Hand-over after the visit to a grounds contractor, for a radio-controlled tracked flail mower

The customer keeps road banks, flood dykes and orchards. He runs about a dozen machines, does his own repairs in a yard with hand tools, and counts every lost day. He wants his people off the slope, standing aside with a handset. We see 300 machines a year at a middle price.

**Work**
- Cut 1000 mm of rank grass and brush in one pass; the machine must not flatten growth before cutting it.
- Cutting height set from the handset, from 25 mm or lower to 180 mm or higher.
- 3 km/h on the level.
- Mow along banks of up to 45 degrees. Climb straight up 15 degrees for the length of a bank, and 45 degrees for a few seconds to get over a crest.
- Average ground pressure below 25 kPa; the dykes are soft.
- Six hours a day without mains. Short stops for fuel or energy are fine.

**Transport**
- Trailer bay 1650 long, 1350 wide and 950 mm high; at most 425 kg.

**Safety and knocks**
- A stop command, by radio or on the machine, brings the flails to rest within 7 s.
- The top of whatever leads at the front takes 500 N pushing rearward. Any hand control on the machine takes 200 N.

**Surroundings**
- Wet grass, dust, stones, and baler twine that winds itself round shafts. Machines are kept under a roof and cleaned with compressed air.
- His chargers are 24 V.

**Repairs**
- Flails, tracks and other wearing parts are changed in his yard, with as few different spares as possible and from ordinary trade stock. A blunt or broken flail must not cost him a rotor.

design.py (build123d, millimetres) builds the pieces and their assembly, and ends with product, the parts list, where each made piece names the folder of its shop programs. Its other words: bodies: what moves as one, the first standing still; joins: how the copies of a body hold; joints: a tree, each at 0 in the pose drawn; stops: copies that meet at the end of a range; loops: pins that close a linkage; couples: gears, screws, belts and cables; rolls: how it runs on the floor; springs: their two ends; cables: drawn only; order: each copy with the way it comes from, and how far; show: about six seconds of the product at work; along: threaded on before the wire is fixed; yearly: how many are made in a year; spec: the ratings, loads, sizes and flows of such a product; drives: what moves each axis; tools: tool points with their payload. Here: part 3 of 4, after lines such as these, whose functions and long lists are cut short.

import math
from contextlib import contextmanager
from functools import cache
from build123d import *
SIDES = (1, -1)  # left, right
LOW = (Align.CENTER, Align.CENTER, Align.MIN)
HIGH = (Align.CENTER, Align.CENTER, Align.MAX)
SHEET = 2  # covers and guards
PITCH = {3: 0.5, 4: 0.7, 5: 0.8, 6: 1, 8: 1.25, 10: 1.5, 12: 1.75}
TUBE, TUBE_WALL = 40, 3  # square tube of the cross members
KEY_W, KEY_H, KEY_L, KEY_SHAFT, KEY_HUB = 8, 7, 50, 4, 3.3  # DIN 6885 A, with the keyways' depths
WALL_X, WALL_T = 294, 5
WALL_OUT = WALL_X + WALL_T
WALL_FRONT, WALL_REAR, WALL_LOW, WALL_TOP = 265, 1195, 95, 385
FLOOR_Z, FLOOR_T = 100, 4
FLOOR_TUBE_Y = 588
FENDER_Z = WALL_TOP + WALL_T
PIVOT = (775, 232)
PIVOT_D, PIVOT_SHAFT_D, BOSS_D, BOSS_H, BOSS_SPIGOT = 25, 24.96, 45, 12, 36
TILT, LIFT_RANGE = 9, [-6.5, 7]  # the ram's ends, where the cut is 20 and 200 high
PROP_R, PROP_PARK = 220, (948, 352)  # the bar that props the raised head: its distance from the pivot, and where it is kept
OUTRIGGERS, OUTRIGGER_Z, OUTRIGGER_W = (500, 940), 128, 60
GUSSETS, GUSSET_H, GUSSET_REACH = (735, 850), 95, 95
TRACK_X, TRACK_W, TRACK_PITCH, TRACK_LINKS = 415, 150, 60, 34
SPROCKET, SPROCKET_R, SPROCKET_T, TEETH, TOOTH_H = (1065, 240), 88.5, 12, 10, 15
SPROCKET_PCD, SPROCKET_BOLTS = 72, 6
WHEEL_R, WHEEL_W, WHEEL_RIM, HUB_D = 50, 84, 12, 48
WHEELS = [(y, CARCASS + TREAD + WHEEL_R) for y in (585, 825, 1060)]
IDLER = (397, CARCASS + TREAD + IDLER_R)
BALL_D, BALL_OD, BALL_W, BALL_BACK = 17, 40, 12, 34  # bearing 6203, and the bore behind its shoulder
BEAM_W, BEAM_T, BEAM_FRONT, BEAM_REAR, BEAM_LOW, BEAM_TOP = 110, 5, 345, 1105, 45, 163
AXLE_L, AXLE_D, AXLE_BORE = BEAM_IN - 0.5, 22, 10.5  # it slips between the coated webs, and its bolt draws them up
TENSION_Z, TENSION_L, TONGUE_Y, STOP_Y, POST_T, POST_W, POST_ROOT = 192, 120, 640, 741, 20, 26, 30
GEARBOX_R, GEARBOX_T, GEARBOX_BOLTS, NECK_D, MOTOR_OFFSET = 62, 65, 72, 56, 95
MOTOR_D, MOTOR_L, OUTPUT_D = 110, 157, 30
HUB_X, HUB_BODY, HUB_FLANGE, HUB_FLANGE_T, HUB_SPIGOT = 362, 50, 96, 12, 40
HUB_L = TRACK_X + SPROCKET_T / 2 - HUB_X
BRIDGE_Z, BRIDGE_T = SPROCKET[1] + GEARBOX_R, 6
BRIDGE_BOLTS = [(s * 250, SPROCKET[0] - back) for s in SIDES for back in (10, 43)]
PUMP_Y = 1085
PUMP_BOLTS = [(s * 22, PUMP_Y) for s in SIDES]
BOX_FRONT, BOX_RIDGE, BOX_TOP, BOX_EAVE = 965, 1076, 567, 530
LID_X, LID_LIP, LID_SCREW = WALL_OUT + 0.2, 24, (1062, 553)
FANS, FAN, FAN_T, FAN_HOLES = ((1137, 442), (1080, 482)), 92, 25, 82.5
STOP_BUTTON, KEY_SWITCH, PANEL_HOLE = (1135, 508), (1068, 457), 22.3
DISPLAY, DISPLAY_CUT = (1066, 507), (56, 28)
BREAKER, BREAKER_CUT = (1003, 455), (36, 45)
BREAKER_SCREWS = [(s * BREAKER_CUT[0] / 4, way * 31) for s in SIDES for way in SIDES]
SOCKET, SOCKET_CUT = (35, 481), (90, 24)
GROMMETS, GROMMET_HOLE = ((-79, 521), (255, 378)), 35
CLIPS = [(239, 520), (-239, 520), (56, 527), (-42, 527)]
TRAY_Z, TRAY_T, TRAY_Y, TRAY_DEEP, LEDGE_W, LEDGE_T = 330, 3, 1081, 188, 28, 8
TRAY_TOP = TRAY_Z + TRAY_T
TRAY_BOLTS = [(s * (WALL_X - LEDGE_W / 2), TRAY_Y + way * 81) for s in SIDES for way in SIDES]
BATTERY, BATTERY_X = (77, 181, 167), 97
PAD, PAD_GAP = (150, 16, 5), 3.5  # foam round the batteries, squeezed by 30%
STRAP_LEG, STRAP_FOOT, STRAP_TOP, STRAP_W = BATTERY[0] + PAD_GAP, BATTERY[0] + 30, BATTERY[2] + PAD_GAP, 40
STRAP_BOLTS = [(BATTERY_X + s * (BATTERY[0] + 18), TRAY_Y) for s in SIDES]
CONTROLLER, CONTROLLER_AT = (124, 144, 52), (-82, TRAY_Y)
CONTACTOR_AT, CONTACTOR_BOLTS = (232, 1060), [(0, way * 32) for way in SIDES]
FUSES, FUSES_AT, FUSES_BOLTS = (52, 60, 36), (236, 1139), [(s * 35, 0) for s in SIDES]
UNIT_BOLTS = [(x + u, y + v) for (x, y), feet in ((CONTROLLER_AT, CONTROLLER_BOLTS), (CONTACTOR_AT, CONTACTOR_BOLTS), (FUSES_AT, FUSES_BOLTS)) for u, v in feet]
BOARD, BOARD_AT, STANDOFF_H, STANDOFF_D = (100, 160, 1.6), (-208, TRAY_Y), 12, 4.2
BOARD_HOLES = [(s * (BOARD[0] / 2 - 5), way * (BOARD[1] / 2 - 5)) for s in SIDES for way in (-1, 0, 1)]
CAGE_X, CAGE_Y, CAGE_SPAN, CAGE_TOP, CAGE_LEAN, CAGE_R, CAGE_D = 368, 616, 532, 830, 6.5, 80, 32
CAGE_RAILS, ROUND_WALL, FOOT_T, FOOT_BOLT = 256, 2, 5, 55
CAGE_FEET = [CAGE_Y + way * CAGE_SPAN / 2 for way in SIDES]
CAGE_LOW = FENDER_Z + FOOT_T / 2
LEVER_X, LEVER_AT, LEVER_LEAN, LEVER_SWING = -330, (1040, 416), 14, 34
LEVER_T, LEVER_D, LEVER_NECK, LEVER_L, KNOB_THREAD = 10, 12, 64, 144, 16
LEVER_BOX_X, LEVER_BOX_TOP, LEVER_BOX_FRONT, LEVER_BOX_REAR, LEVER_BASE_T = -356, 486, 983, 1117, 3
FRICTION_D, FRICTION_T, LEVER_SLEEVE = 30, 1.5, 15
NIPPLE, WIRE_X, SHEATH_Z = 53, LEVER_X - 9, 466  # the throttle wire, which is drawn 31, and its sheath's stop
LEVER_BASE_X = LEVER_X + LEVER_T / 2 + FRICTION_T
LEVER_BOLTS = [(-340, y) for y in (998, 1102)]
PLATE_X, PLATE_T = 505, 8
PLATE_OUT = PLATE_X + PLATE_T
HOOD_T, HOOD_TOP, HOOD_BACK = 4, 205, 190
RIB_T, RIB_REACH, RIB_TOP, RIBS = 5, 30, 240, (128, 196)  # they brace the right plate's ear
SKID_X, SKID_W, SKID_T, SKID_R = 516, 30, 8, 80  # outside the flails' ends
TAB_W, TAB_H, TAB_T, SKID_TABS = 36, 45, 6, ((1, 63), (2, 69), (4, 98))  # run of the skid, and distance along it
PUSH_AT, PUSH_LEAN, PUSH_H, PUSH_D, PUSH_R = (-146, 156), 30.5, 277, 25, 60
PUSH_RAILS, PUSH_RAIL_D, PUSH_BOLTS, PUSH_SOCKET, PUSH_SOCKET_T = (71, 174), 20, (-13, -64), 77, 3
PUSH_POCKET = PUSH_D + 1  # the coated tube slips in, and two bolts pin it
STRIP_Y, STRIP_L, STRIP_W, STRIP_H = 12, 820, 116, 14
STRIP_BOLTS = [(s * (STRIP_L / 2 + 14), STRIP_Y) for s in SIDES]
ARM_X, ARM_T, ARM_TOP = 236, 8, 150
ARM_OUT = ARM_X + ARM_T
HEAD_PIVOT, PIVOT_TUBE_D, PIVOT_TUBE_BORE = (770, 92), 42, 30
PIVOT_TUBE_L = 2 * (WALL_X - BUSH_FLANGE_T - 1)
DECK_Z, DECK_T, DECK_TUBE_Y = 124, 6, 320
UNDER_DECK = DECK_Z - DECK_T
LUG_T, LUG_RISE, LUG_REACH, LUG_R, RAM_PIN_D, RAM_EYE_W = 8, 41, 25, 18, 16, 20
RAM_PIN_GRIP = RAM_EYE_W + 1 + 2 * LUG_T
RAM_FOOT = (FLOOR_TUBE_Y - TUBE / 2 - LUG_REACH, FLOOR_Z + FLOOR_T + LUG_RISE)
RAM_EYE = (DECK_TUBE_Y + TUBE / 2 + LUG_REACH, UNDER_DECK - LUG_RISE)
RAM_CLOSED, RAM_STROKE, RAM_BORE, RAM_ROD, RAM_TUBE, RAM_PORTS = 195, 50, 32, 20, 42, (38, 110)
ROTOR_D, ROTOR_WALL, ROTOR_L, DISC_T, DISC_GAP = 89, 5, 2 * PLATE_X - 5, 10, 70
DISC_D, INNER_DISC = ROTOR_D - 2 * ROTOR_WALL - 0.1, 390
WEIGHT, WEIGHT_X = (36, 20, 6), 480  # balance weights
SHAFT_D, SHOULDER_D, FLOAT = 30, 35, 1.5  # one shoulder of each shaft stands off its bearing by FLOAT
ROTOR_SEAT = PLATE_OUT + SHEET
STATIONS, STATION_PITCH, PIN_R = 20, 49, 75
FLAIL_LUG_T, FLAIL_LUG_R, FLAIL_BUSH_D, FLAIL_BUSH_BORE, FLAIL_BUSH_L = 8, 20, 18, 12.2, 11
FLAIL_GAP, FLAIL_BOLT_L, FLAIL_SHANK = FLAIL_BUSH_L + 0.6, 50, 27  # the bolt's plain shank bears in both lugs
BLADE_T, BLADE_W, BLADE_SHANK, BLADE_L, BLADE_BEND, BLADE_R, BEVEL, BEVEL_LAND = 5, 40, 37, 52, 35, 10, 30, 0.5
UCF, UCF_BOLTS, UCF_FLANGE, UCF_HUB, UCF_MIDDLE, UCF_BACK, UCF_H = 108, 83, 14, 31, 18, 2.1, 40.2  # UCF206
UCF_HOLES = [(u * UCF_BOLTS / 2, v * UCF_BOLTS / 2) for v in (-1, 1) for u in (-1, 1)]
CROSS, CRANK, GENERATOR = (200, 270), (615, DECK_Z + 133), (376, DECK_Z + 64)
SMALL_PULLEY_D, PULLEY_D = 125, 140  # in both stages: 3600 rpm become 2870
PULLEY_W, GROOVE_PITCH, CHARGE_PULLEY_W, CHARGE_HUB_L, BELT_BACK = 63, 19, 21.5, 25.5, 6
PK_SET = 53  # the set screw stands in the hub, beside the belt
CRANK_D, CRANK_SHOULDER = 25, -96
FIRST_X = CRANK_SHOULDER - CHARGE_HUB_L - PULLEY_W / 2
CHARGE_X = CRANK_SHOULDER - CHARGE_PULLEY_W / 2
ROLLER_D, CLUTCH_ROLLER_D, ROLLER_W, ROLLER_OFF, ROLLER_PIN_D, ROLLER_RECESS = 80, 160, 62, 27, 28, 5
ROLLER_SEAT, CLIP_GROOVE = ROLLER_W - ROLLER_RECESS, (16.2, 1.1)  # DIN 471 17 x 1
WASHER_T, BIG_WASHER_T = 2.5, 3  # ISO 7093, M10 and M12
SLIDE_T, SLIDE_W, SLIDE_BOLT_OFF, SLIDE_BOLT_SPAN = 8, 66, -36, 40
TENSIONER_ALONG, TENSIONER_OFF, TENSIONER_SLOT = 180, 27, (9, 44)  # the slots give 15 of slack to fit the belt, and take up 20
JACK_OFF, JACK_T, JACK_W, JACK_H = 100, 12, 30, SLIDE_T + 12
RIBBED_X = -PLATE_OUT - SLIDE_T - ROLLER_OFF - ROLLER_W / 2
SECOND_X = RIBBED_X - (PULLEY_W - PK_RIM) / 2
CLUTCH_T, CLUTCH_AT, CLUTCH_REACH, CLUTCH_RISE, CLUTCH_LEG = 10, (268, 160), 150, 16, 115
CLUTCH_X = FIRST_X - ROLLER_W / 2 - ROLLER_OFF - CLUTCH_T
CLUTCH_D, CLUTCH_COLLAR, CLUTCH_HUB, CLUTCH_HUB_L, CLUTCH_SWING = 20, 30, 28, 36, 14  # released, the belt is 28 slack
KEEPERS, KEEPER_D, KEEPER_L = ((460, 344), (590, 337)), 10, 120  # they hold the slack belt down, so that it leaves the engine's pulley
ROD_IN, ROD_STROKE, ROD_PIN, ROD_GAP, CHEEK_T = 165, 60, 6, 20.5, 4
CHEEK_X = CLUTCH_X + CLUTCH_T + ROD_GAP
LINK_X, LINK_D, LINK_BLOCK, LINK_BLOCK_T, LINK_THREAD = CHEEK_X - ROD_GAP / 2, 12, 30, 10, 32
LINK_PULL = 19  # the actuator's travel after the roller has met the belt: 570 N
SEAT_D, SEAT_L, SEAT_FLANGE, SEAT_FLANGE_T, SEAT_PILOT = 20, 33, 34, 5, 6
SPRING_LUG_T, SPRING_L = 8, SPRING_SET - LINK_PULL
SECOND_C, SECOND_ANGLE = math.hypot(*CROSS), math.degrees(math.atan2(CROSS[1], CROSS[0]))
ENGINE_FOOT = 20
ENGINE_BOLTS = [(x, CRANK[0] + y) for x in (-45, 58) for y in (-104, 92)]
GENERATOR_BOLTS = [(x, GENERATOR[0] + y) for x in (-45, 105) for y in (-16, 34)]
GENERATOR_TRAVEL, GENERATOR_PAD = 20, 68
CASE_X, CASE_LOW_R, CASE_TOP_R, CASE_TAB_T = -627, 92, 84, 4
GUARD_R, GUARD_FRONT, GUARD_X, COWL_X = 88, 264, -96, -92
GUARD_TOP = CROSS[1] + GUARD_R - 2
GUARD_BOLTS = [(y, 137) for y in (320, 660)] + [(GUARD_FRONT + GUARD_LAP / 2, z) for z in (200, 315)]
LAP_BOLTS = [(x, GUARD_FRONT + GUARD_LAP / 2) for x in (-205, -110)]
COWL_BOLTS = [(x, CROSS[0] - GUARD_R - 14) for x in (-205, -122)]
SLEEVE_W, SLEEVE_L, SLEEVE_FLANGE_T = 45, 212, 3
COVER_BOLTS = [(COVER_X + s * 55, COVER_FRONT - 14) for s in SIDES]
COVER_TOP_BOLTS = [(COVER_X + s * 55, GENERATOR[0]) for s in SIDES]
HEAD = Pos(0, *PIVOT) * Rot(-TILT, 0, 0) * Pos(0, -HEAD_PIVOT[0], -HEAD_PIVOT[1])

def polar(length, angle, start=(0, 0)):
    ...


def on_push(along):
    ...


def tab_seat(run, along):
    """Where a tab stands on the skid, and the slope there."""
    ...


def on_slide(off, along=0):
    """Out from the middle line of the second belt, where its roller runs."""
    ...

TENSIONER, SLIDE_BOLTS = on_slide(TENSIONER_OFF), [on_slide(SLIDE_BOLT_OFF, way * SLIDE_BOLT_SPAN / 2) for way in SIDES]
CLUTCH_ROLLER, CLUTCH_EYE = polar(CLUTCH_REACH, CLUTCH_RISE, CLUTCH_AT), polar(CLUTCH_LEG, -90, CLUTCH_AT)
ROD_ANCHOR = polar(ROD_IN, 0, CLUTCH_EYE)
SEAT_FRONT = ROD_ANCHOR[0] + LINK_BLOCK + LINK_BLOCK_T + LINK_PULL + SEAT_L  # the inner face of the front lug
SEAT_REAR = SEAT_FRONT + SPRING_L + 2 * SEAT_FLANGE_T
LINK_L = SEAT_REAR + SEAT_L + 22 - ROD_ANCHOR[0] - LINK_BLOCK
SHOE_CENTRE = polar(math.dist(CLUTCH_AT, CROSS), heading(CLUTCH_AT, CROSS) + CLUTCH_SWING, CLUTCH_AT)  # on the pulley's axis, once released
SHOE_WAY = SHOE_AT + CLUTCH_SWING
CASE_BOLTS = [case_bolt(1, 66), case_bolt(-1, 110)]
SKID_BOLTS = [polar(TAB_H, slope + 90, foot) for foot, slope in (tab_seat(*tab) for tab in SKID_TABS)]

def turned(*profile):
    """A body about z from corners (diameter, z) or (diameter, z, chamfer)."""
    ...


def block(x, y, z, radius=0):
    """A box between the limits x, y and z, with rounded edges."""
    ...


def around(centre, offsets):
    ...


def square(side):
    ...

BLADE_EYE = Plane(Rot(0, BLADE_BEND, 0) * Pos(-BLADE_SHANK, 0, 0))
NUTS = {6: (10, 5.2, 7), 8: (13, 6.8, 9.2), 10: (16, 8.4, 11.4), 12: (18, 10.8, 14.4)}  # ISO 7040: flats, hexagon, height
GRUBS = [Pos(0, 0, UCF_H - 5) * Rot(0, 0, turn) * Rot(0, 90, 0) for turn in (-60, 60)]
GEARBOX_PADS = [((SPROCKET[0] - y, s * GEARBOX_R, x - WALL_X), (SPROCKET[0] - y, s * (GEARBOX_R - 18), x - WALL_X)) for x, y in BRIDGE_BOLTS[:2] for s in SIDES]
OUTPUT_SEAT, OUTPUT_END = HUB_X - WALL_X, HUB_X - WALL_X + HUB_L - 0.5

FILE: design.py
def make_stop_button():
    return turned((0, -13), (22, -13), (22, 0), (29.5, 0), (29.5, 11, 1), (18, 11), (18, 16), (33, 16, 1), (33, 32, 4), (0, 32))


def make_key_switch():
    with BuildPart() as switch:
        add(turned((0, -13), (22, -13), (22, 0), (29.5, 0), (29.5, 14, 2), (0, 14)))
        add(block((-11, 11), (-2, 2), (12, 34), 1.5))
    return switch.part


def make_contact_block():
    """It screws on from behind and clamps the panel."""
    with BuildPart() as contacts:
        Cylinder(14.5, 6, align=HIGH)
        add(block((-14.5, 14.5), (-14.5, 14.5), (-42, -6)))
        Cylinder(11, 13, align=HIGH, mode=Mode.SUBTRACT)
    return contacts.part


def snap_in(cut, rim, height, depth):
    """A module whose catches hold behind the panel."""
    with BuildPart() as module:
        Box(cut[0] + 2 * rim, cut[1] + 2 * rim, height, align=LOW)
        Box(*cut, depth, align=HIGH)
        with BuildSketch(Plane.XZ):
            Polygon((0, -SHEET), (cut[0] / 2 + 0.7, -SHEET), (cut[0] / 2, -SHEET - 6), (0, -SHEET - 6), align=None)
            mirror(about=Plane.YZ)
        extrude(amount=5, both=True)
        with Locations((0, 0, height)):
            Box(cut[0] - 8, cut[1] - 6, height, mode=Mode.SUBTRACT)
    return module.part


def make_display():
    return snap_in(DISPLAY_CUT, 3, 3, 20)


def make_charging_socket():
    with BuildPart() as socket:
        add(snap_in(SOCKET_CUT, 4, 6, 16))
        add(block((-49, -14), (15, 32), (0, 3)))  # the flap's hinge and its two screws
        with Locations((-41, 25, 3), (-23, 25, 3)):
            Cone(4, 2.5, 2.5, align=LOW)
    return socket.part


def make_breaker():
    with BuildPart() as breaker:
        Box(BREAKER_CUT[0], 80, 44, align=HIGH)
        Box(*BREAKER_CUT, 22, align=LOW)
        with GridLocations(BREAKER_CUT[0] / 2, 0, 2, 1):  # toggles, and the bar that ties them
            add(block((-5, 5), (-10, -2), (20, 30), 1))
        add(block((-17, 17), (-10, -2), (28, 34), 2))
        with Locations((0, 0, 22)):  # seam between the poles
            Box(0.6, BREAKER_CUT[1], 1.2, mode=Mode.SUBTRACT)
        with Locations(*BREAKER_SCREWS):
            Cylinder(2, 14, align=HIGH, mode=Mode.SUBTRACT)
    return breaker.part


# ---------------------------------------------------------------- placing pieces and noting the steps of assembly

PLACES, BODIES, JOINS, JOINTS, COUPLES, ORDER = {}, {"chassis": []}, [], [], [], []
BENCHES = [ORDER]  # the steps of the machine, and of each group that is being built aside
HERE = Location()
LEFT, RIGHT, REAR, FRONT, UP, DOWN = (1, 0, 0), (-1, 0, 0), (0, 1, 0), (0, -1, 0), (0, 0, 1), (0, 0, -1)


def facing(origin, z, x=LEFT):
    return Plane(origin, x_dir=x, z_dir=z).location


def outward(side, x, at):
    """On the axis through at = (y, z), x from the middle; z points outward, x rearward."""
    return facing((side * x, *at), (side, 0, 0), REAR)


def inward(side, x, at):
    return facing((side * x, *at), (-side, 0, 0), REAR)


def on_top(places, z):
    return [Pos(*at, z) for at in places]


def beneath(places, z):
    return [facing((*at, z), DOWN) for at in places]


def on_front(at, y):
    return facing((at[0], y, at[1]), FRONT)


def radial(shaft, r, z):
    """On the side of a shaft, with x along it."""
    return shaft * facing((r, 0, z), LEFT, UP)


def point(frame, at=(0, 0, 0)):
    return [round(v, 3) for v in (frame * Pos(*at)).position]


def aim(frame, way=UP):
    return [round(v, 5) for v in (frame * Pos(*way)).position - frame.position]


def place(name, body, spots):
    """Notes copies of a piece on a body, and gives their names."""
    first = len(PLACES.setdefault(name, [])) + 1
    PLACES[name] += spots
    names = [f"{name}-{first + k}" for k in range(len(spots))]
    BODIES.setdefault(body, []).extend(names)
    return names


def step(names, way=UP, travel=60, path=None):
    motion = {"path": path} if path else {"from": list(way), "travel": travel}
    BENCHES[-1].append({"put": names, **(motion if BENCHES[-1] else {})})


def put(name, body, spots, way=UP, travel=60):
    """Places copies and brings them in, each from the given way in its own frame."""
    names, ways = place(name, body, spots), {}
    for copy, spot in zip(names, spots):
        ways.setdefault(tuple(aim(spot, way)), []).append(copy)
    for world, together in ways.items():
        step(together, world, travel)
    return names


def wind(name, body, spot):
    names = place(name, body, [spot])
    BENCHES[-1].append({"put": names, "in_place": "wound"})
    return names[0]


@contextmanager
def aside(group, way=UP, travel=60, path=None):
    """What is put meanwhile is built as a group, and then brought in."""
    BENCHES.append([])
    yield
    ORDER.append({"group": group, "steps": BENCHES.pop()})
    step([f"@{group}"], way, travel, path)


def join(how, these, those):
    JOINS.extend([a, b, how] for a in these for b in those)


def bolts(d, length, body, spots):
    return put(f"Flange bolt M{d}x{length}", body, spots, travel=length + 3)


def nuts(d, body, spots):
    return put(f"Lock nut M{d}", body, spots, travel=NUTS[d][2] + 8)


def clinch(sheet, body, spots):
    join("press", sheet, put("Clinch nut", body, spots, travel=15))


def hinge(body, on, frame, way=UP, **more):
    JOINTS.append({"name": body, "type": "hinge", "on": on, "moves": body, "at": point(frame), "axis": aim(frame, way), **more})


def slide(body, on, frame, start, end):
    JOINTS.append({"name": body, "type": "slide", "on": on, "moves": body, "at": point(frame), "axis": aim(frame), "range": [round(start, 2), round(end, 2)]})


def riding(*spots):
    return [HEAD * spot for spot in spots]


def copies(name, piece):
    return [spot * piece for spot in PLACES[name]]


# ---------------------------------------------------------------- the machine, in the order of assembly

# The welds are MIG, made in jigs; the weldments are coated before anything is bolted on.
# Screws that clamp in tapped holes go in with medium threadlocker.

NAMES = {1: "left", -1: "right"}
LUG_X = (RAM_EYE_W + 1 + LUG_T) / 2


def weld_chassis():
    floor = put("Floor", "chassis", [HERE])
    tube = put("Floor tube", "chassis", [Pos(0, FLOOR_TUBE_Y, FLOOR_Z + FLOOR_T + TUBE / 2)])
    lugs = put("Ram lug", "chassis", [Pos(s * LUG_X, *RAM_FOOT) * Rot(0, 0, 180) for s in SIDES])
    join("weld", floor + lugs, tube)
    join("weld", floor, lugs)
    walls = []
    for s in SIDES:
        out, turn = (s, 0, 0), Rot(0, 0, 90 - s * 90)
        wall = put("Side wall", "chassis", [Pos(s * (WALL_X + WALL_T / 2), 0, 0)], out)
        nose = put("Wall nose", "chassis", [Pos(s * (WALL_X + WALL_T / 2), 0, 0)], out)
        boss = put("Pivot boss", "chassis", [outward(s, WALL_OUT, PIVOT)])
        ledge = put("Ledge", "chassis", on_top([at for at in TRAY_BOLTS if s * at[0] > 0], TRAY_Z), travel=100)
        riggers = put("Outrigger", "chassis", [Pos(s * (WALL_OUT + TRACK_X - BEAM_W / 2) / 2, y, OUTRIGGER_Z) for y in OUTRIGGERS], out)
        beam = put("Track beam", "chassis", [Pos(s * TRACK_X, 0, 0)], out)
        gussets = put("Gusset", "chassis", [Pos(s * WALL_OUT, y, BEAM_TOP) * turn for y in GUSSETS], LEFT, 200)
        stop = put("Tension stop", "chassis", [Pos(s * TRACK_X, STOP_Y, TENSION_Z)], DOWN, 200)
        fender = put(f"{NAMES[s].title()} fender", "chassis", [Pos(0, 0, WALL_TOP + WALL_T / 2) * Rot(0, 90 - s * 90, 0)], (0, 0, s))
        join("weld", nose, wall + floor + fender)
        join("weld", wall, floor + tube + boss + ledge + riggers + gussets + fender)
        join("weld", beam, riggers + gussets + stop)
        walls += wall + fender
    shell = put("Box shell", "chassis", [HERE], REAR, 250)
    front = put("Box front", "chassis", [Pos(0, BOX_FRONT, 0)], travel=260)
    join("weld", shell, walls + front)
    join("weld", front, walls)


def ball_bearing(wheel, carrier, spot, way):
    inner, outer = place("Ball bearing inner ring", carrier, [spot]), place("Ball bearing outer ring", wheel, [spot])
    step(inner + outer, aim(spot, way), 30)
    return inner, outer


def fit_wheel(body, s, at, way, travel):
    """A road wheel or idler on its axle, between the webs of the beam. One bolt from outside clamps both ends."""
    middle = outward(s, TRACK_X, at)
    with aside(body, way, travel):
        hub = put("Idler hub" if at == IDLER else "Road wheel", body, [middle])
        rim = put("Idler disc", body, [middle]) if at == IDLER else hub
        put("Axle", "chassis", [middle], travel=AXLE_L)
        for end in (middle, middle * Rot(180, 0, 0)):
            join("press", hub, ball_bearing(body, "chassis", end * Pos(0, 0, WHEEL_W / 2 - BALL_W), UP)[1])
            put("Axle spacer", "chassis", [end * Pos(0, 0, WHEEL_W / 2)], travel=20)
    if rim != hub:
        join("weld", hub, rim)
    bolts(10, 130, "chassis", [outward(s, TRACK_X + BEAM_W / 2, at)])
    seat = inward(s, TRACK_X - BEAM_W / 2, at)
    if at == IDLER:
        put("Washer M10", "chassis", [seat], travel=25)
    step(place("Lock nut M10", "chassis", [seat * Pos(0, 0, WASHER_T * (at == IDLER))]), path=[[-s * 25, 0, 0], [0, 0, -130]])
    hinge(body, "chassis", facing((s * TRACK_X, *at), LEFT, REAR))
    return rim[0]


def fit_running_gear(s):
    """The screw slides fork and idler 20 each way, and the axle's bolt then clamps them; they are listed as set."""
    side, x = NAMES[s], s * TRACK_X
    with aside(f"{side} tensioner", path=[[0, -6, 0], [0, 0, -220]]):
        fork = put("Idler fork", "chassis", [Pos(x, 0, 0)])
        join("weld", fork, put("Fork tongue", "chassis", [Pos(x, TONGUE_Y, TENSION_Z)], DOWN, 140))
        put("Jam nut", "chassis", [facing((x, TONGUE_Y + POST_T, TENSION_Z), REAR)])
        put("Tension screw", "chassis", [facing((x, STOP_Y - 7.5, TENSION_Z), REAR)], travel=TENSION_L)
    wheels = {f"{side} idler": fit_wheel(f"{side} idler", s, IDLER, FRONT, 200)}
    for k, at in enumerate(WHEELS, 1):
        wheels[f"{side} road wheel {k}"] = fit_wheel(f"{side} road wheel {k}", s, at, DOWN, 120)

    drive, output = f"{side} track", outward(s, WALL_X, SPROCKET)
    unit = place("Gearmotor", "chassis", [output * Rot(0, 0, 180)]) + place("Gearmotor output", drive, [output])
    step(unit, path=[[-s * 130, 0, 0], [0, 62, 0], [0, 0, 420]])
    bolts(10, 25, "chassis", [outward(s, WALL_OUT, at) for at in around(SPROCKET, square(GEARBOX_BOLTS))])
    put("Key", drive, [radial(output, OUTPUT_D / 2 - KEY_SHAFT, OUTPUT_SEAT + HUB_L / 2)], travel=30)
    put("Sprocket hub", drive, [outward(s, HUB_X, SPROCKET)], travel=130)
    hinge(drive, "chassis", facing((x, *SPROCKET), LEFT, REAR))
    return wheels


def fit_track(s, wheels):
    """With the idler drawn back and the sprocket loose, off its hub, the track is hooked over the beam's nose. Only then is the sprocket seated and bolted."""
    drive, hub_end = f"{NAMES[s]} track", HUB_X + HUB_L
    sprocket = place("Sprocket", drive, [outward(s, TRACK_X, SPROCKET)])
    step(sprocket, path=[[s * (SPROCKET_T + 1), 0, 0], [0, 250, 0]])
    track = wind("Track", "chassis", Pos(s * TRACK_X, 0, 0))
    bolts(8, 25, drive, [outward(s, hub_end, polar(SPROCKET_PCD / 2, 30 + 360 * k / SPROCKET_BOLTS, SPROCKET)) for k in range(SPROCKET_BOLTS)])
    put("Washer M12", drive, [outward(s, hub_end, SPROCKET)])
    bolts(12, 25, drive, [outward(s, hub_end + BIG_WASHER_T, SPROCKET)])
    COUPLES.extend({"follows": wheel, "drive": drive, "between": [rim, *sprocket], "belt": track} for wheel, rim in wheels.items())


def pin_ram(body, eye, *way_out):
    for s, name in zip(SIDES, ("Ram pin", "Flange bolt M10x16")):
        step(place(name, body, [eye * outward(s, RAM_PIN_GRIP / 2, (0, 0))]), path=[[s * 80, 0, 0], *way_out])


RAM_TO = Vector(point(HEAD, (0, *RAM_EYE))) - Vector(0, *RAM_FOOT)
RAM = facing((0, *RAM_FOOT), RAM_TO)
RAM_OUT = RAM_TO.length - RAM_CLOSED


def fit_hydraulics():
    with aside("pump", travel=420):
        put("Bridge", "chassis", [Pos(0, 0, BRIDGE_Z)])
        put("Pump", "chassis", [Pos(0, PUMP_Y, BRIDGE_Z)], DOWN)
        bolts(8, 20, "chassis", on_top(PUMP_BOLTS, BRIDGE_Z + BRIDGE_T))
    bolts(8, 20, "chassis", on_top(BRIDGE_BOLTS, BRIDGE_Z + BRIDGE_T))
    step(place("Ram barrel", "ram barrel", [RAM]) + place("Ram rod", "ram rod", [RAM * Pos(0, 0, RAM_OUT)]), travel=300)
    pin_ram("chassis", Pos(0, *RAM_FOOT), [0, 0, 300])
    hinge("ram barrel", "chassis", RAM, LEFT)
    slide("ram rod", "ram barrel", RAM, -RAM_OUT, RAM_STROKE - RAM_OUT)


def push_frame(along, x=LEFT, across=0):
    """On the push bar, with z up its legs."""
    return facing((across, *on_push(along)), (0, *polar(1, 90 + PUSH_LEAN)), x)


def slide_frame(off, up=0):
    """On the right plate's outside, with x toward the jack screw."""
    return HEAD * facing((-PLATE_OUT - up, *on_slide(off)), RIGHT, (0, *polar(1, SECOND_ANGLE - 90)))


def on_link(y, way=REAR):
    """On the line of the clutch's actuator and spring."""
    return HEAD * facing((LINK_X, y, ROD_ANCHOR[1]), way)

def weld_head():
    tubes_z = UNDER_DECK - TUBE / 2
    hood = put("Hood", "head", [HEAD])
    beam = put("Rear beam", "head", riding(Pos(0, HOOD_BACK + TUBE / 2, tubes_z)), REAR)
    left = put("Left plate", "head", riding(Pos(PLATE_X + PLATE_T / 2, 0, 0)), LEFT)
    left_arm = put("Left arm", "head", riding(Pos(ARM_X + ARM_T / 2, 0, 0)), RIGHT, 800)
    deck = put("Deck", "head", riding(Pos(0, 0, UNDER_DECK)), travel=150)
    tube = put("Deck tube", "head", riding(Pos(0, DECK_TUBE_Y, tubes_z)), DOWN, 200)
    right_arm = put("Right arm", "head", riding(Pos(-ARM_X - ARM_T / 2, 0, 0)), RIGHT, 300)
    right = put("Right plate", "head", riding(Pos(-PLATE_X - PLATE_T / 2, 0, 0)), RIGHT)
    pivot = put("Pivot tube", "head", riding(outward(1, 0, HEAD_PIVOT)), travel=PIVOT_TUBE_L)
    lugs = put("Ram lug", "head", riding(*[Pos(s * LUG_X, *RAM_EYE) * Rot(0, 180, 0) for s in SIDES]), travel=150)
    anchor = put("Spring lug", "head", [on_link(y, FRONT) for y in (SEAT_FRONT, SEAT_REAR + LINK_PULL + SPRING_LUG_T)], FRONT, 120)
    ribs = [put(name, "head", riding(Pos(-PLATE_X, y, 0)), LEFT)[0] for name, y in zip(("Front rib", "Rear rib"), RIBS)]
    join("weld", right, ribs + put("Jack lug", "head", [slide_frame(JACK_OFF)]))
    join("weld", right_arm, anchor)
    join("weld", ribs[:1], hood)
    join("weld", ribs[1:], beam)
    for s, plate in zip(SIDES, (left, right)):
        join("weld", plate, hood + beam + put("Push socket", "head", riding(push_frame(0, (s, 0, 0), s * PLATE_OUT)), LEFT))
    join("weld", left_arm + right_arm, hood + beam + deck + tube + pivot)
    join("weld", deck, beam + tube + lugs + anchor)
    join("weld", beam, hood)
    join("weld", tube, lugs)
    join("press", pivot, put("Pivot bush", "head", riding(*[outward(s, PIVOT_TUBE_L / 2, HEAD_PIVOT) for s in SIDES]), travel=30))
    clinch(hood, "head", riding(*beneath(STRIP_BOLTS + COWL_BOLTS, HOOD_TOP - HOOD_T)))
    hinge("head", "chassis", HEAD * Pos(0, *HEAD_PIVOT), RIGHT, name="lift", range=LIFT_RANGE)


def build_rotor():
    """Two opposed helices of flails, each one whole turn. The bolts come out toward the middle, clear of the side plates.

    The weldment is straightened, and its journals are ground between centres. It is then spun, and a weight is welded on
    at each end, to grade G16; the weights are drawn at one size and place.
    """
    stations = [HEAD * Pos((k - (STATIONS - 1) / 2) * STATION_PITCH, 0, 0) * Rot(720 / STATIONS * (k // 2) + 180 * (k % 2), 0, 0) for k in range(STATIONS)]
    grip = FLAIL_GAP / 2 + FLAIL_LUG_T
    tube = put("Rotor tube", "rotor", [HEAD])
    for s, name in zip(SIDES, ("Free stub", "Drive stub")):
        axis = HEAD * outward(s, 0, (0, 0))
        with aside(name.lower(), aim(axis), 130):
            shaft = put(name, "rotor", [axis])
            discs = [put("Rotor disc", "rotor", [axis * Pos(0, 0, INNER_DISC + k * (DISC_T + DISC_GAP))], travel=250)[0] for k in range(2)]
        join("weld", shaft + tube, discs)
    for station in stations:
        join("weld", tube, put("Flail lug", "rotor", [station * Pos(s * (grip - FLAIL_LUG_T / 2), 0, 0) for s in SIDES], travel=80))
    for s, station in zip(SIDES, (stations[-1], stations[0])):
        along = s * (WEIGHT_X - (STATIONS - 1) / 2 * STATION_PITCH)
        join("weld", tube, put("Balance weight", "rotor", [station * facing((along, 0, -ROTOR_D / 2), DOWN)]))
    for k, station in enumerate(stations, 1):
        flail, pin, head_side = f"flail {k}", station * Pos(0, 0, PIN_R), -1 if k > STATIONS / 2 else 1
        with aside(flail, aim(station), 120):
            put("Flail bush", "rotor", [pin * outward(1, 0, (0, 0))])
            for s in SIDES:
                eye = pin * facing((s * (FLAIL_BUSH_L / 2 - BLADE_T) / 2, 0, 0), (s, 0, 0), UP)
                step(place("Blade", flail, [eye * BLADE_EYE.location.inverse()]), aim(eye), 20)
        put("Flail bolt", "rotor", [pin * outward(head_side, grip, (0, 0))], travel=FLAIL_BOLT_L + 2)
        nuts(12, "rotor", [pin * outward(-head_side, grip, (0, 0))])
        hinge(flail, "rotor", pin, LEFT, slack=True, holds_by="load")
    hinge("rotor", "head", HEAD, RIGHT)


def flange_bearing(shaft, s, x, at):
    """A UCF206 unit on the outside of a plate, locked to its shaft."""
    seat = HEAD * outward(s, x, at)
    unit = [*place("Bearing housing", "head", [seat]), *place("Bearing outer ring", "head", [seat]), *place("Bearing inner ring", shaft, [seat])]
    step(unit, aim(seat), 120)
    return seat


def lock_bearing(shaft, seat):
    put("Grub screw", shaft, [seat * grub * Pos(0, 0, SHAFT_D / 2 + 6) for grub in GRUBS], travel=10)


def cross_bearing(outside, inside, length):
    """One of the cross shaft's units, bolted through what lies between outside and inside."""
    seat, places = flange_bearing("cross shaft", -1, outside, CROSS), around(CROSS, UCF_HOLES)
    heads = riding(*[outward(-1, outside + UCF_FLANGE, at) for at in places])
    step(place(f"Flange bolt M10x{length}", "head", heads), path=[aim(seat, (0, 0, 70)), aim(HEAD, (0, 0, 200))])
    nuts(10, "head", riding(*[inward(-1, inside, at) for at in places]))
    return seat


def fit_rotor():
    for name, places in (("Bearing screw", UCF_HOLES), ("Skid screw", SKID_BOLTS)):
        put(name, "head", riding(*[inward(s, PLATE_X, at) for s in SIDES for at in places]), travel=45)
    with aside("rotor", aim(HEAD, DOWN), 400):
        build_rotor()
    for s in SIDES:
        with aside(f"{NAMES[s]} slot cover", (s, 0, 0), 140):
            cover = put("Slot cover", "head", riding(Pos(s * (PLATE_OUT + SHEET / 2), 0, 0)))
            join("weld", cover, put("Wrap guard", "head", riding(inward(s, PLATE_OUT, (0, 0)))))
        seat = flange_bearing("rotor", s, ROTOR_SEAT, (0, 0))
        nuts(10, "head", riding(*[outward(s, ROTOR_SEAT + UCF_FLANGE, at) for at in UCF_HOLES]))
        lock_bearing("rotor", seat)
        if s > 0:
            join("snap", [f"Bearing housing-{len(PLACES['Bearing housing'])}"], put("Bearing cap", "head", [seat]))


def fit_pulley(name, body, x, at, way, set_at):
    shaft = HEAD * outward(-1, -x - PULLEY_W / 2, at)
    put("Key", body, [radial(shaft, SHAFT_D / 2 - KEY_SHAFT, PULLEY_W / 2)], travel=20)
    pulley = put(name, body, [shaft], way, 70)
    put("Set screw", body, [radial(shaft, SHAFT_D / 2 - KEY_SHAFT + KEY_H + 16, set_at)], travel=50)
    return pulley[0]


def fit_roller(name, body, carrier, foot, **way_in):
    """A plain roller on two ball bearings, on a pin that stands along z."""
    with aside(f"{body} on its pin", **way_in):
        roller = put(name, body, [foot * Pos(0, 0, ROLLER_OFF)])
        for z, way in ((0, DOWN), (ROLLER_SEAT - BALL_W, UP)):
            join("press", roller, ball_bearing(body, carrier, foot * Pos(0, 0, ROLLER_OFF + z), way)[1])
        pin = put("Roller pin", carrier, [foot], DOWN, 70)
        join("snap", pin, put("Circlip 17", carrier, [foot * Pos(0, 0, ROLLER_OFF + ROLLER_SEAT)], travel=15))
    hinge(body, carrier, foot)
    return roller[0]


def fit_tensioner():
    """The jack screw pushes the slide in, and two bolts from outside clamp it; it is listed as set."""
    seat = slide_frame(TENSIONER_OFF)
    with aside("tensioner", aim(seat), 150):
        put("Tension slide", "head", [seat])
        roller = fit_roller("Roller", "tension roller", "head", seat * Pos(0, 0, SLIDE_T), way=aim(seat))
        put("Slide screw", "head", [seat * Rot(180, 0, 0)], travel=30)
    bolts(10, 16, "head", riding(*[outward(-1, PLATE_OUT + SLIDE_T, at) for at in SLIDE_BOLTS]))
    for name, off, travel in (("Jam nut", JACK_OFF + JACK_T, 30), ("Tension screw", TENSIONER_OFF + ROLLER_PIN_D / 2 + TENSION_L, TENSION_L)):
        put(name, "head", [slide_frame(off, JACK_H) * Rot(0, 90, 0)], travel=travel)
    return roller


PUSH_ROD = on_link(ROD_ANCHOR[0], FRONT)
CLUTCH_FACE = -CLUTCH_X - CLUTCH_T


def fit_clutch_arm():
    """One lever carries the roller and the brake shoe, so that the two never act together."""
    end = -CLUTCH_X - CLUTCH_HUB_L - 0.5
    with aside("clutch arm", aim(HEAD), 350):
        hub = put("Clutch hub", "clutch arm", riding(inward(-1, -CLUTCH_X, CLUTCH_AT)))
        arm = put("Clutch arm", "clutch arm", riding(Pos(CLUTCH_X, 0, 0)), RIGHT, 20)
        join("weld", hub, arm + put("Clutch cheek", "clutch arm", riding(Pos(CHEEK_X, 0, 0)), LEFT, 20))
        join("weld", arm, put("Brake shoe", "clutch arm", riding(Pos(-CLUTCH_FACE, *SHOE_CENTRE) * Rot(SHOE_WAY + 90, 0, 0)), LEFT))
        put("Clutch sleeve", "head", riding(inward(-1, ARM_X, CLUTCH_AT)), DOWN, 60)
    bolts(10, 80, "head", riding(outward(-1, ARM_OUT, CLUTCH_AT)))
    put("Washer M10", "head", riding(inward(-1, end, CLUTCH_AT)), travel=25)
    nuts(10, "head", riding(inward(-1, end - WASHER_T, CLUTCH_AT)))
    hinge("clutch arm", "head", HEAD * Pos(CLUTCH_X, *CLUTCH_AT), RIGHT, range=[0, CLUTCH_SWING], after={"spring rod": LINK_PULL})
    return fit_roller("Clutch roller", "clutch roller", "clutch arm", HEAD * inward(-1, CLUTCH_FACE, CLUTCH_ROLLER), way=aim(HEAD), travel=300)


def fit_spring_link():
    """The actuator hangs on a rod with one spring, which is preloaded between two seats and gives both ways.

    Engaged, as drawn: 570 N on the leg put 490 N in the slack run, and 320 N remain when the belt has grown by 12; 31 N m need 125.
    Released: the last 13 of the stroke lift the front seat, and 490 N press the shoe on the belt: 25 N m stop the rotor in 2 s."""
    block_y, nut_y = ROD_ANCHOR[0] + LINK_BLOCK, SEAT_REAR + SEAT_L
    put("Spring seat", "head", [on_link(SEAT_FRONT)], travel=SEAT_L + 5)
    put("Spring seat", "spring rod", [on_link(SEAT_REAR, FRONT)], travel=SEAT_L)
    BENCHES[-1].append({"put": place("Clutch spring", "head", [on_link(SEAT_FRONT + SEAT_FLANGE_T)]), "from": aim(HEAD, DOWN), "travel": 60})
    with aside("spring rod", aim(HEAD, FRONT), LINK_L):
        nose = put("Rod block", "spring rod", [on_link(block_y)])
        join("weld", nose, put("Spring rod", "spring rod", [on_link(block_y)], travel=20))
        for name, x, way in (("Rod anchor", CLUTCH_X, RIGHT), ("Anchor cheek", CHEEK_X, LEFT)):
            join("weld", nose, put(name, "spring rod", riding(Pos(x, *ROD_ANCHOR)), way, 20))
    put("Washer M12", "spring rod", [on_link(nut_y)], travel=30)
    nuts(12, "spring rod", [on_link(nut_y + BIG_WASHER_T)])
    slide("spring rod", "head", on_link(block_y), SPRING_LUG_T + LINK_PULL - SEAT_L, LINK_PULL)


def fit_clutch():
    """While a belt is put on, the roller lies loose in the deck's opening, which gives 43 of slack. One bolt then fixes it."""
    bolts(10, 25, "clutch arm", riding(outward(-1, -CLUTCH_X, CLUTCH_ROLLER)))
    step(place("Push rod case", "push rod case", [PUSH_ROD]) + place("Push rod", "push rod", [PUSH_ROD]), aim(HEAD, DOWN), 150)
    put("Shoulder screw", "spring rod", riding(inward(-1, CLUTCH_FACE, ROD_ANCHOR)), travel=35)
    put("Shoulder screw", "clutch arm", riding(inward(-1, CLUTCH_FACE, CLUTCH_EYE)), travel=35)
    hinge("push rod case", "spring rod", PUSH_ROD, LEFT)
    slide("push rod", "push rod case", PUSH_ROD, 0, ROD_STROKE)


ENGINE = HEAD * Pos(0, CRANK[0], DECK_Z)
ENGINE_PARTS = ("Crankcase", "Rocker cover", "Fan shroud", "Fuel tank", "Silencer", "Air cleaner")


def fit_drive():
    fit_spring_link()
    clutch = fit_clutch_arm()
    inner = cross_bearing(ARM_OUT, ARM_X, 35)
    with aside("shaft guard", aim(HEAD), 150):
        flange = put("Sleeve flange", "head", riding(Pos(-PLATE_X, *CROSS)))
        join("weld", flange, put("Shaft sleeve", "head", riding(Pos(SLEEVE_FLANGE_T + SLEEVE_L / 2 - PLATE_X, *CROSS)), LEFT))
    put("Cross shaft", "cross shaft", riding(outward(-1, 0, CROSS)), travel=420)
    outer = cross_bearing(PLATE_OUT, PLATE_X - SLEEVE_FLANGE_T, 40)
    for seat in (inner, outer):
        lock_bearing("cross shaft", seat)
    first = fit_pulley("Pulley", "cross shaft", FIRST_X, CROSS, DOWN, PULLEY_W / 2)
    second = fit_pulley("Cross pulley", "cross shaft", SECOND_X, CROSS, UP, PK_SET)
    last = fit_pulley("Rotor pulley", "rotor", SECOND_X, (0, 0), UP, PK_SET)
    tensioner = fit_tensioner()

    armature = place("Generator rotor", "generator", riding(outward(-1, -CRANK_SHOULDER, GENERATOR)))
    step(place("Generator", "head", riding(Pos(0, *GENERATOR))) + armature, aim(HEAD), 250)
    bolts(8, 20, "head", riding(*beneath(GENERATOR_BOLTS, UNDER_DECK)))
    put("Generator cover", "head", [HEAD], travel=250)
    bolts(6, 10, "head", riding(*on_top(COVER_BOLTS, DECK_Z + SHEET), *on_top(COVER_TOP_BOLTS, GENERATOR[1] + GENERATOR_PAD + SHEET)))

    crank, end = HEAD * outward(-1, 0, CRANK), PULLEY_W / 2 - FIRST_X
    with aside("engine", aim(HEAD), 350):
        step([place(name, "head", [ENGINE])[0] for name in ENGINE_PARTS] + place("Crankshaft", "engine", [crank]))
        put("Key", "engine", [radial(crank, CRANK_D / 2 - KEY_SHAFT, KEY_L / 2 + 5 - CRANK_SHOULDER)], travel=30)
        charge = put("Charge pulley", "engine", [crank * Pos(0, 0, -CRANK_SHOULDER)], travel=100)
        pulley = put("Engine pulley", "engine", [crank * Pos(0, 0, end - PULLEY_W)], travel=80)
        put("Washer M10", "engine", [crank * Pos(0, 0, end)])
        bolts(10, 25, "engine", [crank * Pos(0, 0, end + WASHER_T)])
    for x, y in ENGINE_BOLTS:
        moves = [(0, -30, 0), (0, 0, 15), (400, 0, 0)] if y < CRANK[0] else [(0, 150, 0)]
        step(place("Lock nut M10", "head", riding(Pos(x, y, DECK_Z + ENGINE_FOOT))), path=[aim(HEAD, move) for move in moves])
    bolts(10, 40, "head", riding(*beneath(ENGINE_BOLTS, UNDER_DECK)))
    for body, at in (("engine", CRANK), ("cross shaft", CROSS), ("generator", GENERATOR)):
        hinge(body, "head", HEAD * Pos(0, *at), RIGHT)

    belts = [wind(name, "head", HEAD * Pos(x, 0, 0)) for name, x in (("Charge belt", CHARGE_X), ("First belt", FIRST_X), ("Second belt", RIBBED_X))]
    fit_clutch()
    COUPLES.extend([
        {"follows": "generator", "drive": "engine", "between": armature + charge, "belt": belts[0]},
        {"follows": "cross shaft", "drive": "engine", "between": [first, *pulley], "belt": belts[1]},  # only while the clutch is in
        {"follows": "clutch roller", "drive": "engine", "between": [clutch, *pulley], "belt": belts[1], "crossed": True},
        {"follows": "rotor", "drive": "cross shaft", "between": [last, second], "belt": belts[2]},
        {"follows": "tension roller", "drive": "cross shaft", "between": [tensioner, second], "belt": belts[2], "crossed": True},
    ])


def fit_guards():
    with aside("belt guard", path=[aim(HEAD, (-42, 0, 0)), aim(HEAD, (0, 0, 400))]):
        side = put("Guard side", "head", riding(Pos(-ARM_OUT, 0, 0)))
        join("weld", side, put("Belt keeper", "head", riding(*[inward(-1, ARM_OUT, at) for at in KEEPERS]), travel=20))
        top = put("Guard band", "head", riding(Pos(-ARM_OUT, 0, 0)), LEFT)
        join("weld", side, top)
        clinch(top, "head", riding(*beneath(LAP_BOLTS, GUARD_TOP - SHEET)))
    bolts(6, 12, "head", riding(*[outward(-1, ARM_OUT + SHEET, at) for at in GUARD_BOLTS]))
    with aside("cowl", aim(HEAD), 200):
        join("weld", put("Cowl side", "head", riding(Pos(COWL_X, 0, 0))), put("Cowl band", "head", [HEAD], RIGHT))
    bolts(6, 10, "head", riding(*on_top(COWL_BOLTS, HOOD_TOP + SHEET), *on_top(LAP_BOLTS, GUARD_TOP + SHEET)))
    put("Top strip", "head", riding(Pos(0, STRIP_Y, HOOD_TOP)))
    bolts(6, 10, "head", riding(*on_top(STRIP_BOLTS, HOOD_TOP + SHEET)))
    case = HEAD * Pos(CASE_X, 0, 0) * Rot(SECOND_ANGLE, 0, 0)
    with aside("belt case", RIGHT, 150):
        face = put("Case face", "head", [case])
        band = put("Case band", "head", [case * Pos(SHEET, 0, 0)], LEFT)
        tabs = put("Case tab", "head", riding(*[Pos(-PLATE_OUT - CASE_TAB_T, *at) * Rot(out - 90, 0, 0) for at, out in CASE_BOLTS]))
    join("weld", band, face + tabs)
    bolts(8, 12, "head", riding(*[outward(-1, PLATE_OUT + CASE_TAB_T, at) for at, _ in CASE_BOLTS]))


def fit_skids():
    for s in SIDES:
        with aside(f"{NAMES[s]} skid", (s, 0, 0), 150):
            skid = put("Skid", "head", riding(Pos(s * SKID_X, 0, 0)))
            for foot, slope in (tab_seat(*tab) for tab in SKID_TABS):
                join("weld", skid, put("Skid tab", "head", riding(Pos(s * (PLATE_OUT + TAB_T / 2), *foot) * Rot(slope, 0, 0)), (s, 0, 0)))
        nuts(10, "head", riding(*[outward(s, PLATE_OUT + TAB_T, at) for at in SKID_BOLTS]))


def fit_push_bar():
    with aside("push bar", aim(HEAD * push_frame(0)), 150):
        hoop_tube = put("Push hoop", "head", riding(push_frame(-PUSH_SOCKET, (0, *polar(1, PUSH_LEAN)))))
        join("weld", hoop_tube, put("Push rail", "head", riding(*[push_frame(along) for along in PUSH_RAILS]), DOWN, 280))
    bolts(6, 35, "head", riding(*[outward(s, PLATE_OUT + PUSH_POCKET + PUSH_SOCKET_T, on_push(along)) for s in SIDES for along in PUSH_BOLTS]))


def hang_head():
    with aside("head", travel=700):
        weld_head()
        fit_rotor()
        fit_skids()
        fit_drive()
        fit_guards()
    put("Pivot shaft", "chassis", [outward(1, 0, PIVOT)], travel=2 * (WALL_OUT + BOSS_H) + 10)
    put("Washer M10", "chassis", [outward(s, WALL_OUT + BOSS_H, PIVOT) for s in SIDES], travel=20)
    bolts(10, 20, "chassis", [outward(s, WALL_OUT + BOSS_H + WASHER_T, PIVOT) for s in SIDES])
    pin_ram("head", HEAD * Pos(0, *RAM_EYE), [0, 0, -50], [0, -145, -30], [0, 0, -180])


BOARD_Z = TRAY_TOP + STANDOFF_H - TRAY_T


def fit_electrics():
    with aside("tray", travel=260):
        tray = put("Tray", "chassis", [Pos(0, 0, TRAY_Z)])
        join("press", tray, put("Standoff", "chassis", on_top(around(BOARD_AT, BOARD_HOLES), TRAY_Z), DOWN, 20))
        clinch(tray, "chassis", beneath(STRAP_BOLTS + UNIT_BOLTS, TRAY_Z))
        put("Relay board", "chassis", [Pos(*BOARD_AT, BOARD_Z)])
        put("Board screw", "chassis", on_top(around(BOARD_AT, BOARD_HOLES), BOARD_Z + BOARD[2]), travel=30)
        controller = put("Motor controller", "chassis", [Pos(*CONTROLLER_AT, TRAY_TOP)])
        join("glue", controller, put("Receiver", "chassis", [Pos(CONTROLLER_AT[0], TRAY_Y + 52, TRAY_TOP + CONTROLLER[2])]))  # foam tape
        put("Contactor", "chassis", [Pos(*CONTACTOR_AT, TRAY_TOP)])
        put("Fuse block", "chassis", [Pos(*FUSES_AT, TRAY_TOP)])
        bolts(6, 10, "chassis", on_top(UNIT_BOLTS, TRAY_TOP + 3))
        rims = [facing((BATTERY_X, TRAY_Y - way * TRAY_DEEP / 2, TRAY_TOP + TRAY_T + PAD[1] / 2), (0, way, 0)) for way in SIDES]
        join("glue", tray, put("Battery pad", "chassis", rims, travel=20))
        for s in SIDES:
            put("Battery", "chassis", [Pos(BATTERY_X + s * BATTERY[0] / 2, TRAY_Y, TRAY_TOP)], travel=180)
        with aside("strap", travel=180):
            strap = put("Battery strap", "chassis", [Pos(BATTERY_X, TRAY_Y, TRAY_TOP)])
            legs = [facing((BATTERY_X - s * STRAP_LEG, TRAY_Y, TRAY_TOP + BATTERY[2] / 2), (s, 0, 0), UP) for s in SIDES]
            join("glue", strap, put("Battery pad", "chassis", beneath([(BATTERY_X, TRAY_Y)], TRAY_TOP + STRAP_TOP) + legs, REAR, 40))
        bolts(6, 10, "chassis", on_top(STRAP_BOLTS, TRAY_TOP + SHEET))
    bolts(6, 12, "chassis", on_top(TRAY_BOLTS, TRAY_TOP))
    inside, shell, front = WALL_OUT - SHEET, ["Box shell-1"], ["Box front-1"]
    clinch(shell, "chassis", [inward(s, inside, LID_SCREW) for s in SIDES])
    for s, fan in zip(SIDES, FANS):
        put("Fan", "chassis", [outward(s, inside, fan)], DOWN, 20)
        put("Panel screw", "chassis", [outward(s, WALL_OUT, at) for at in around(fan, square(FAN_HOLES))], travel=20)
    put("Breaker", "chassis", [outward(1, inside, BREAKER)], DOWN, 40)
    put("Panel screw", "chassis", [outward(1, WALL_OUT, at) for at in around(BREAKER, BREAKER_SCREWS)], travel=30)
    for name, at in (("Stop button", STOP_BUTTON), ("Key switch", KEY_SWITCH)):
        put(name, "chassis", [outward(1, WALL_OUT, at)], travel=40)
        put("Contact block", "chassis", [outward(1, inside, at)], DOWN, 20)
    join("snap", shell, put("Charge display", "chassis", [outward(1, WALL_OUT, DISPLAY)]))
    join("snap", front, put("Charging socket", "chassis", [on_front(SOCKET, BOX_FRONT)], travel=30) + put("Grommet", "chassis", [on_front(at, BOX_FRONT) for at in GROMMETS], travel=30))
    clips = [facing((x, BOX_FRONT + SHEET, z), REAR, RIGHT) for x, z in CLIPS]
    step(place("Cable clip", "chassis", clips), travel=100)
    bolts(6, 16, "chassis", [on_front(at, BOX_FRONT) for at in CLIPS])
    nuts(6, "chassis", [clip * Pos(0, 0, 2) for clip in clips])
    put("Lid", "chassis", [HERE])
    bolts(6, 12, "chassis", [outward(s, LID_X + SHEET, LID_SCREW) for s in SIDES])


def park_prop():
    """Drawn where it is kept. To prop the raised head, it goes through the walls' front holes and both arms, and is bolted in the same way."""
    put("Prop bar", "chassis", [outward(1, 0, PROP_PARK)], travel=2 * WALL_OUT + 10)
    put("Washer M10", "chassis", [outward(s, WALL_OUT, PROP_PARK) for s in SIDES], travel=20)
    bolts(10, 20, "chassis", [outward(s, WALL_OUT + WASHER_T, PROP_PARK) for s in SIDES])


LEVER = Pos(LEVER_X, *LEVER_AT) * Rot(LEVER_LEAN, 0, 0)


def fit_lever():
    """A bolt squeezes the lever between two nylon washers, through a sleeve and a disc spring: 950 N hold 4 N m, 17 N at the knob."""
    def layer(name, x):
        put(name, "chassis", [facing((x, *LEVER_AT), LEFT, REAR)], DOWN, 30)

    eye_x = LEVER_X - LEVER_T / 2
    with aside("lever", travel=100):
        base = put("Lever base", "chassis", [HERE])
        clinch(base, "chassis", on_top(LEVER_BOLTS, FENDER_Z + LEVER_BASE_T))
        join("weld", base, put("Sheath stop", "chassis", [Pos(WIRE_X, LEVER_BOX_FRONT, SHEATH_Z)], FRONT))
        layer("Friction washer", LEVER_X + LEVER_T / 2)
        with aside("lever arm", RIGHT, 50):
            join("weld", put("Lever eye", "throttle", [LEVER]), put("Lever rod", "throttle", [LEVER * Pos(0, 0, LEVER_NECK)]))
            put("Wire nipple", "throttle", [LEVER * outward(1, LEVER_T / 2, (0, NIPPLE))], travel=22)
        layer("Friction washer", eye_x - FRICTION_T)
        layer("Washer M8", eye_x - 2 * FRICTION_T)
        layer("Disc spring", LEVER_BOX_X + SHEET + LEVER_SLEEVE)
        layer("Lever sleeve", LEVER_BOX_X + SHEET)
        step(place("Lever cover", "chassis", [HERE]), aim(LEVER), 280)
        bolts(8, 50, "chassis", [outward(-1, -LEVER_BOX_X, LEVER_AT)])
        nuts(8, "chassis", [inward(-1, -LEVER_BASE_X - LEVER_BASE_T, LEVER_AT)])
        put("Knob", "throttle", [LEVER * Pos(0, 0, LEVER_NECK + LEVER_L - KNOB_THREAD)])
    bolts(6, 12, "chassis", beneath(LEVER_BOLTS, WALL_TOP))
    hinge("throttle", "chassis", LEVER, RIGHT, range=[0, LEVER_SWING], holds_by=["Friction washer-2", "Lever eye-1"])


def fit_cage():
    with aside("cage", travel=480):
        rails = put("Cage rail", "chassis", [Pos(0, CAGE_Y + way * CAGE_RAILS / 2, CAGE_TOP) * Rot(90, 0, 0) for way in SIDES])
        for s in SIDES:
            side = put("Cage hoop", "chassis", [Pos(s * CAGE_X, CAGE_Y, CAGE_LOW)], (s, 0, 0))
            join("weld", side, rails + put("Cage foot", "chassis", on_top([(s * CAGE_X, y) for y in CAGE_FEET], FENDER_Z), DOWN, 30))
    for s in SIDES:
        places = [(s * CAGE_X, y - FOOT_BOLT) for y in CAGE_FEET]
        step(place("Flange bolt M8x25", "chassis", on_top(places, FENDER_Z + FOOT_T)), path=[[0, 0, 28], [s * 60, 0, 0], [0, 0, 450]])
        nuts(8, "chassis", beneath(places, WALL_TOP))


weld_chassis()
WHEEL_SETS = [fit_running_gear(s) for s in SIDES]
fit_hydraulics()
fit_electrics()
park_prop()
hang_head()
fit_lever()
fit_cage()
for side, wheel_set in zip(SIDES, WHEEL_SETS):
    fit_track(side, wheel_set)
fit_push_bar()


# ---------------------------------------------------------------- materials, finishes and bought parts

ORANGE, BLACK, ZINC, BRIGHT = "#f08a0c paint", "#1b1c1f paint", "zinc steel", "bright steel"
MILD, SHEET_STEEL, STRUCTURAL, C45 = "mild steel S235", "steel DC01", "structural steel S355", "steel C45"


def made(material, finish, *names):
    return {name: {"folder": name.lower().replace(" ", "_"), "material": material, "finish": finish} for name in names}


def bought(name, material, finish, grams, threads=(), **more):
    return {"bought": name, "material": material, "finish": finish, "grams": grams, **({"threads": list(threads)} if threads else {}), **more}


def thread(d, start, end, male=False, pitch=None):
    return {"male": male, "d": d, "pitch": pitch or PITCH[d], "from": list(start), "to": list(end)}


def tapped(d, places, z, depth):
    return [thread(d, (*at, z), (*at, z + depth)) for at in places]


def flange_bolt(d, length):
    grams, shank = round(0.0062 * d * d * (length + 2.9 * d)), length - 32 if length > 70 else 2 * PITCH[d]
    return bought(f"hex flange bolt M{d} x {length}, class 8.8, zinc plated, DIN 6921", "steel, class 8.8", ZINC, grams, [thread(d, (0, 0, -shank), (0, 0, -length), True)])


ENGINE_UNIT = "petrol engine, four-stroke motor of 459 cc, 11.8 kW at 3600 rpm, 24 V starter, 6.5 L tank, keyed shaft 25"
GEARMOTOR_UNIT = "brushless gear motor 24 V 850 W, gearbox 30:1, Hall sensors, spring brake with hand release, keyed shaft 30"
GENERATOR_UNIT = "permanent-magnet generator 28 V 1500 W with rectifier, regulator, 70 A fuse and SPA 80 pulley"
RAM_UNIT = "hydraulic cylinder 32/20 x 50, eye ends for 16 mm pins, 180 bar"
PUSH_ROD_UNIT = f"electric linear actuator 24 V, 3 A at most, 750 N, 20 mm/s, stroke {ROD_STROKE}, self-locking, with end switches and a signal contact at full stroke"
UCF_UNIT = "four-bolt flange bearing UCF206 with a groove for an end cap, bore 30"
BALL_UNIT = "sealed ball bearing 6203-2RS C3, 17 x 40 x 12"
PLASTIC, RUBBER, HOUSING = "black plastic", "black rubber", "#16221f paint"
PANEL_THREAD = dict(d=22, start=(0, 0, 0), end=(0, 0, -13), pitch=1.5)
BOLT_SIZES = [(6, 10), (6, 12), (6, 16), (6, 35), (8, 12), (8, 20), (8, 25), (8, 50), (10, 16), (10, 20), (10, 25), (10, 35), (10, 40), (10, 80), (10, 130), (12, 25)]

PIECES = {
    **made(MILD, ORANGE, "Floor", "Floor tube", "Ram lug", "Side wall", "Wall nose", "Pivot boss", "Ledge", "Outrigger", "Track beam", "Gusset", "Tension stop", "Left fender",
           "Right fender", "Hood", "Rear beam", "Left plate", "Right plate", "Left arm", "Right arm", "Deck", "Deck tube", "Pivot tube", "Spring lug", "Jack lug",
           "Front rib", "Rear rib", "Push socket", "Skid tab", "Idler fork", "Fork tongue", "Bridge", "Tray"),
    **made(STRUCTURAL, ORANGE, "Skid"),
    **made(SHEET_STEEL, ORANGE, "Box shell", "Box front", "Lid"),
    **made(MILD, BLACK, "Cage hoop", "Cage rail", "Cage foot", "Push hoop", "Push rail", "Idler hub", "Idler disc", "Shaft sleeve", "Sleeve flange", "Clutch arm",
           "Clutch cheek", "Clutch hub", "Brake shoe", "Tension slide", "Wrap guard", "Balance weight", "Belt keeper", "Case tab", "Battery strap"),
    **made(SHEET_STEEL, BLACK, "Top strip", "Slot cover", "Case face", "Case band", "Guard side", "Guard band", "Cowl side", "Cowl band", "Generator cover",
           "Lever base", "Lever cover", "Sheath stop"),
    **made(STRUCTURAL, BLACK, "Rotor tube", "Rotor disc", "Flail lug"),
    **made(C45, BLACK, "Free stub", "Drive stub", "Sprocket", "Road wheel"),
    **made("alloy steel 42CrMo4", BLACK, "Blade"),
    **made(C45, "blackened steel", "Sprocket hub", "Cross shaft", "Flail bush", "Pivot shaft", "Prop bar", "Ram pin", "Axle", "Roller pin", "Clutch sleeve"),
    **made(MILD, ZINC, "Axle spacer", "Roller", "Spring rod", "Rod block", "Rod anchor", "Anchor cheek"),
    **made("aluminium 6061-T6", "black anodised aluminium", "Clutch roller"),
    **made("acetal (POM)", PLASTIC, "Spring seat"),
    **made("spring steel", "blackened steel", "Clutch spring"),
    **made(STRUCTURAL, ZINC, "Lever eye", "Lever rod"),
    **made("FR4", "green", "Relay board"),
    **{name: bought(ENGINE_UNIT, material, finish, grams) for name, material, finish, grams in (
        ("Rocker cover", "aluminium", "cast aluminium", 400), ("Fan shroud", "steel", BLACK, 6200), ("Fuel tank", "steel", BLACK, 2600),
        ("Silencer", "steel", "#2b2b2d paint", 2700), ("Air cleaner", "PP", PLASTIC, 1600))},
    "Crankcase": bought(ENGINE_UNIT, "aluminium", "cast aluminium", 20800),
    "Crankshaft": bought(ENGINE_UNIT, "steel", BRIGHT, 1700, tapped(10, [(0, 0)], PULLEY_W / 2 - FIRST_X - 0.5, -26)),
    "Gearmotor": bought(GEARMOTOR_UNIT, "aluminium", BLACK, 10500, tapped(10, square(GEARBOX_BOLTS), 0, -22) + [thread(8, *pad) for pad in GEARBOX_PADS]),
    "Gearmotor output": bought(GEARMOTOR_UNIT, "steel", BRIGHT, 1500, tapped(12, [(0, 0)], OUTPUT_END, -26)),
    "Generator": bought(GENERATOR_UNIT, "aluminium", BLACK, 9000, tapped(8, [(x, y - GENERATOR[0]) for x, y in GENERATOR_BOLTS], DECK_Z - GENERATOR[1], 18)
                        + tapped(6, [(x, 0) for x, _ in COVER_TOP_BOLTS], GENERATOR_PAD, -12)),

    "Generator rotor": bought(GENERATOR_UNIT, "steel", BRIGHT, 1000),
    "Pump": bought("hydraulic power pack 24 V 300 W, 0.5 L/min at 100 bar, relief at 120, 1 L tank with filler neck, motor relay, 4/3 solenoid valve, pilot check valves",
                   "aluminium", BLACK, 6500, tapped(8, [(x, 0) for x, _ in PUMP_BOLTS], 0, -18)),
    "Ram barrel": bought(RAM_UNIT, "steel", BLACK, 1100),
    "Ram rod": bought(RAM_UNIT, "steel", "chrome", 590),
    "Push rod case": bought(PUSH_ROD_UNIT, "aluminium", "aluminium", 670),
    "Push rod": bought(PUSH_ROD_UNIT, "stainless steel", "chrome", 220),
    "Track": bought(f"rubber track {TRACK_W} x {TRACK_PITCH} x {TRACK_LINKS}, steel cords and bars", "rubber", RUBBER, 10000),
    "First belt": bought("banded V-belt 3/HB49, three ribs 17 x 11, pitch length 1290", "rubber", RUBBER, 890),
    "Second belt": bought("V-ribbed belt 12PK1130", "rubber", RUBBER, 270),
    "Charge belt": bought("cogged V-belt XPA 800, 12.7 x 10, 5 kW on these pulleys", "rubber", RUBBER, 90),
    "Pulley": bought("V-belt pulley SPB 140 x 3, bore 30, keyway 8, set screw M8", "cast iron", "blackened steel", 3800,
                     [thread(8, (SHAFT_D / 2 + KEY_HUB, 0, PULLEY_W / 2), (PULLEY_D / 2 - 14, 0, PULLEY_W / 2))]),
    **{name: bought(f"V-ribbed belt pulley 12PK {d}, bore 30, keyway 8, set screw M8", "cast iron", "blackened steel", grams,
                    [thread(8, (SHAFT_D / 2 + KEY_HUB, 0, PK_SET), (SHAFT_D / 2 + 13, 0, PK_SET))])
       for name, d, grams in (("Cross pulley", SMALL_PULLEY_D, 2600), ("Rotor pulley", PULLEY_D, 3100))},
    "Engine pulley": bought("V-belt pulley SPB 125 x 3, bore 25, keyway 8", "cast iron", "blackened steel", 3600),
    "Charge pulley": bought("V-belt pulley SPA 112 x 1, bore 25, keyway 8", "cast iron", "blackened steel", 1400),
    "Bearing housing": bought(UCF_UNIT, "cast iron", HOUSING, 790),
    "Bearing outer ring": bought(UCF_UNIT, "bearing steel 100Cr6 with rubber seals", "blackened steel", 170),
    "Bearing inner ring": bought(UCF_UNIT, "bearing steel 100Cr6", BRIGHT, 140, [thread(6, point(grub, (0, 0, SHAFT_D / 2)), point(grub, (0, 0, 19.8))) for grub in GRUBS]),
    "Bearing cap": bought("closed end cap for a UCF206 housing", "PP", PLASTIC, 25),
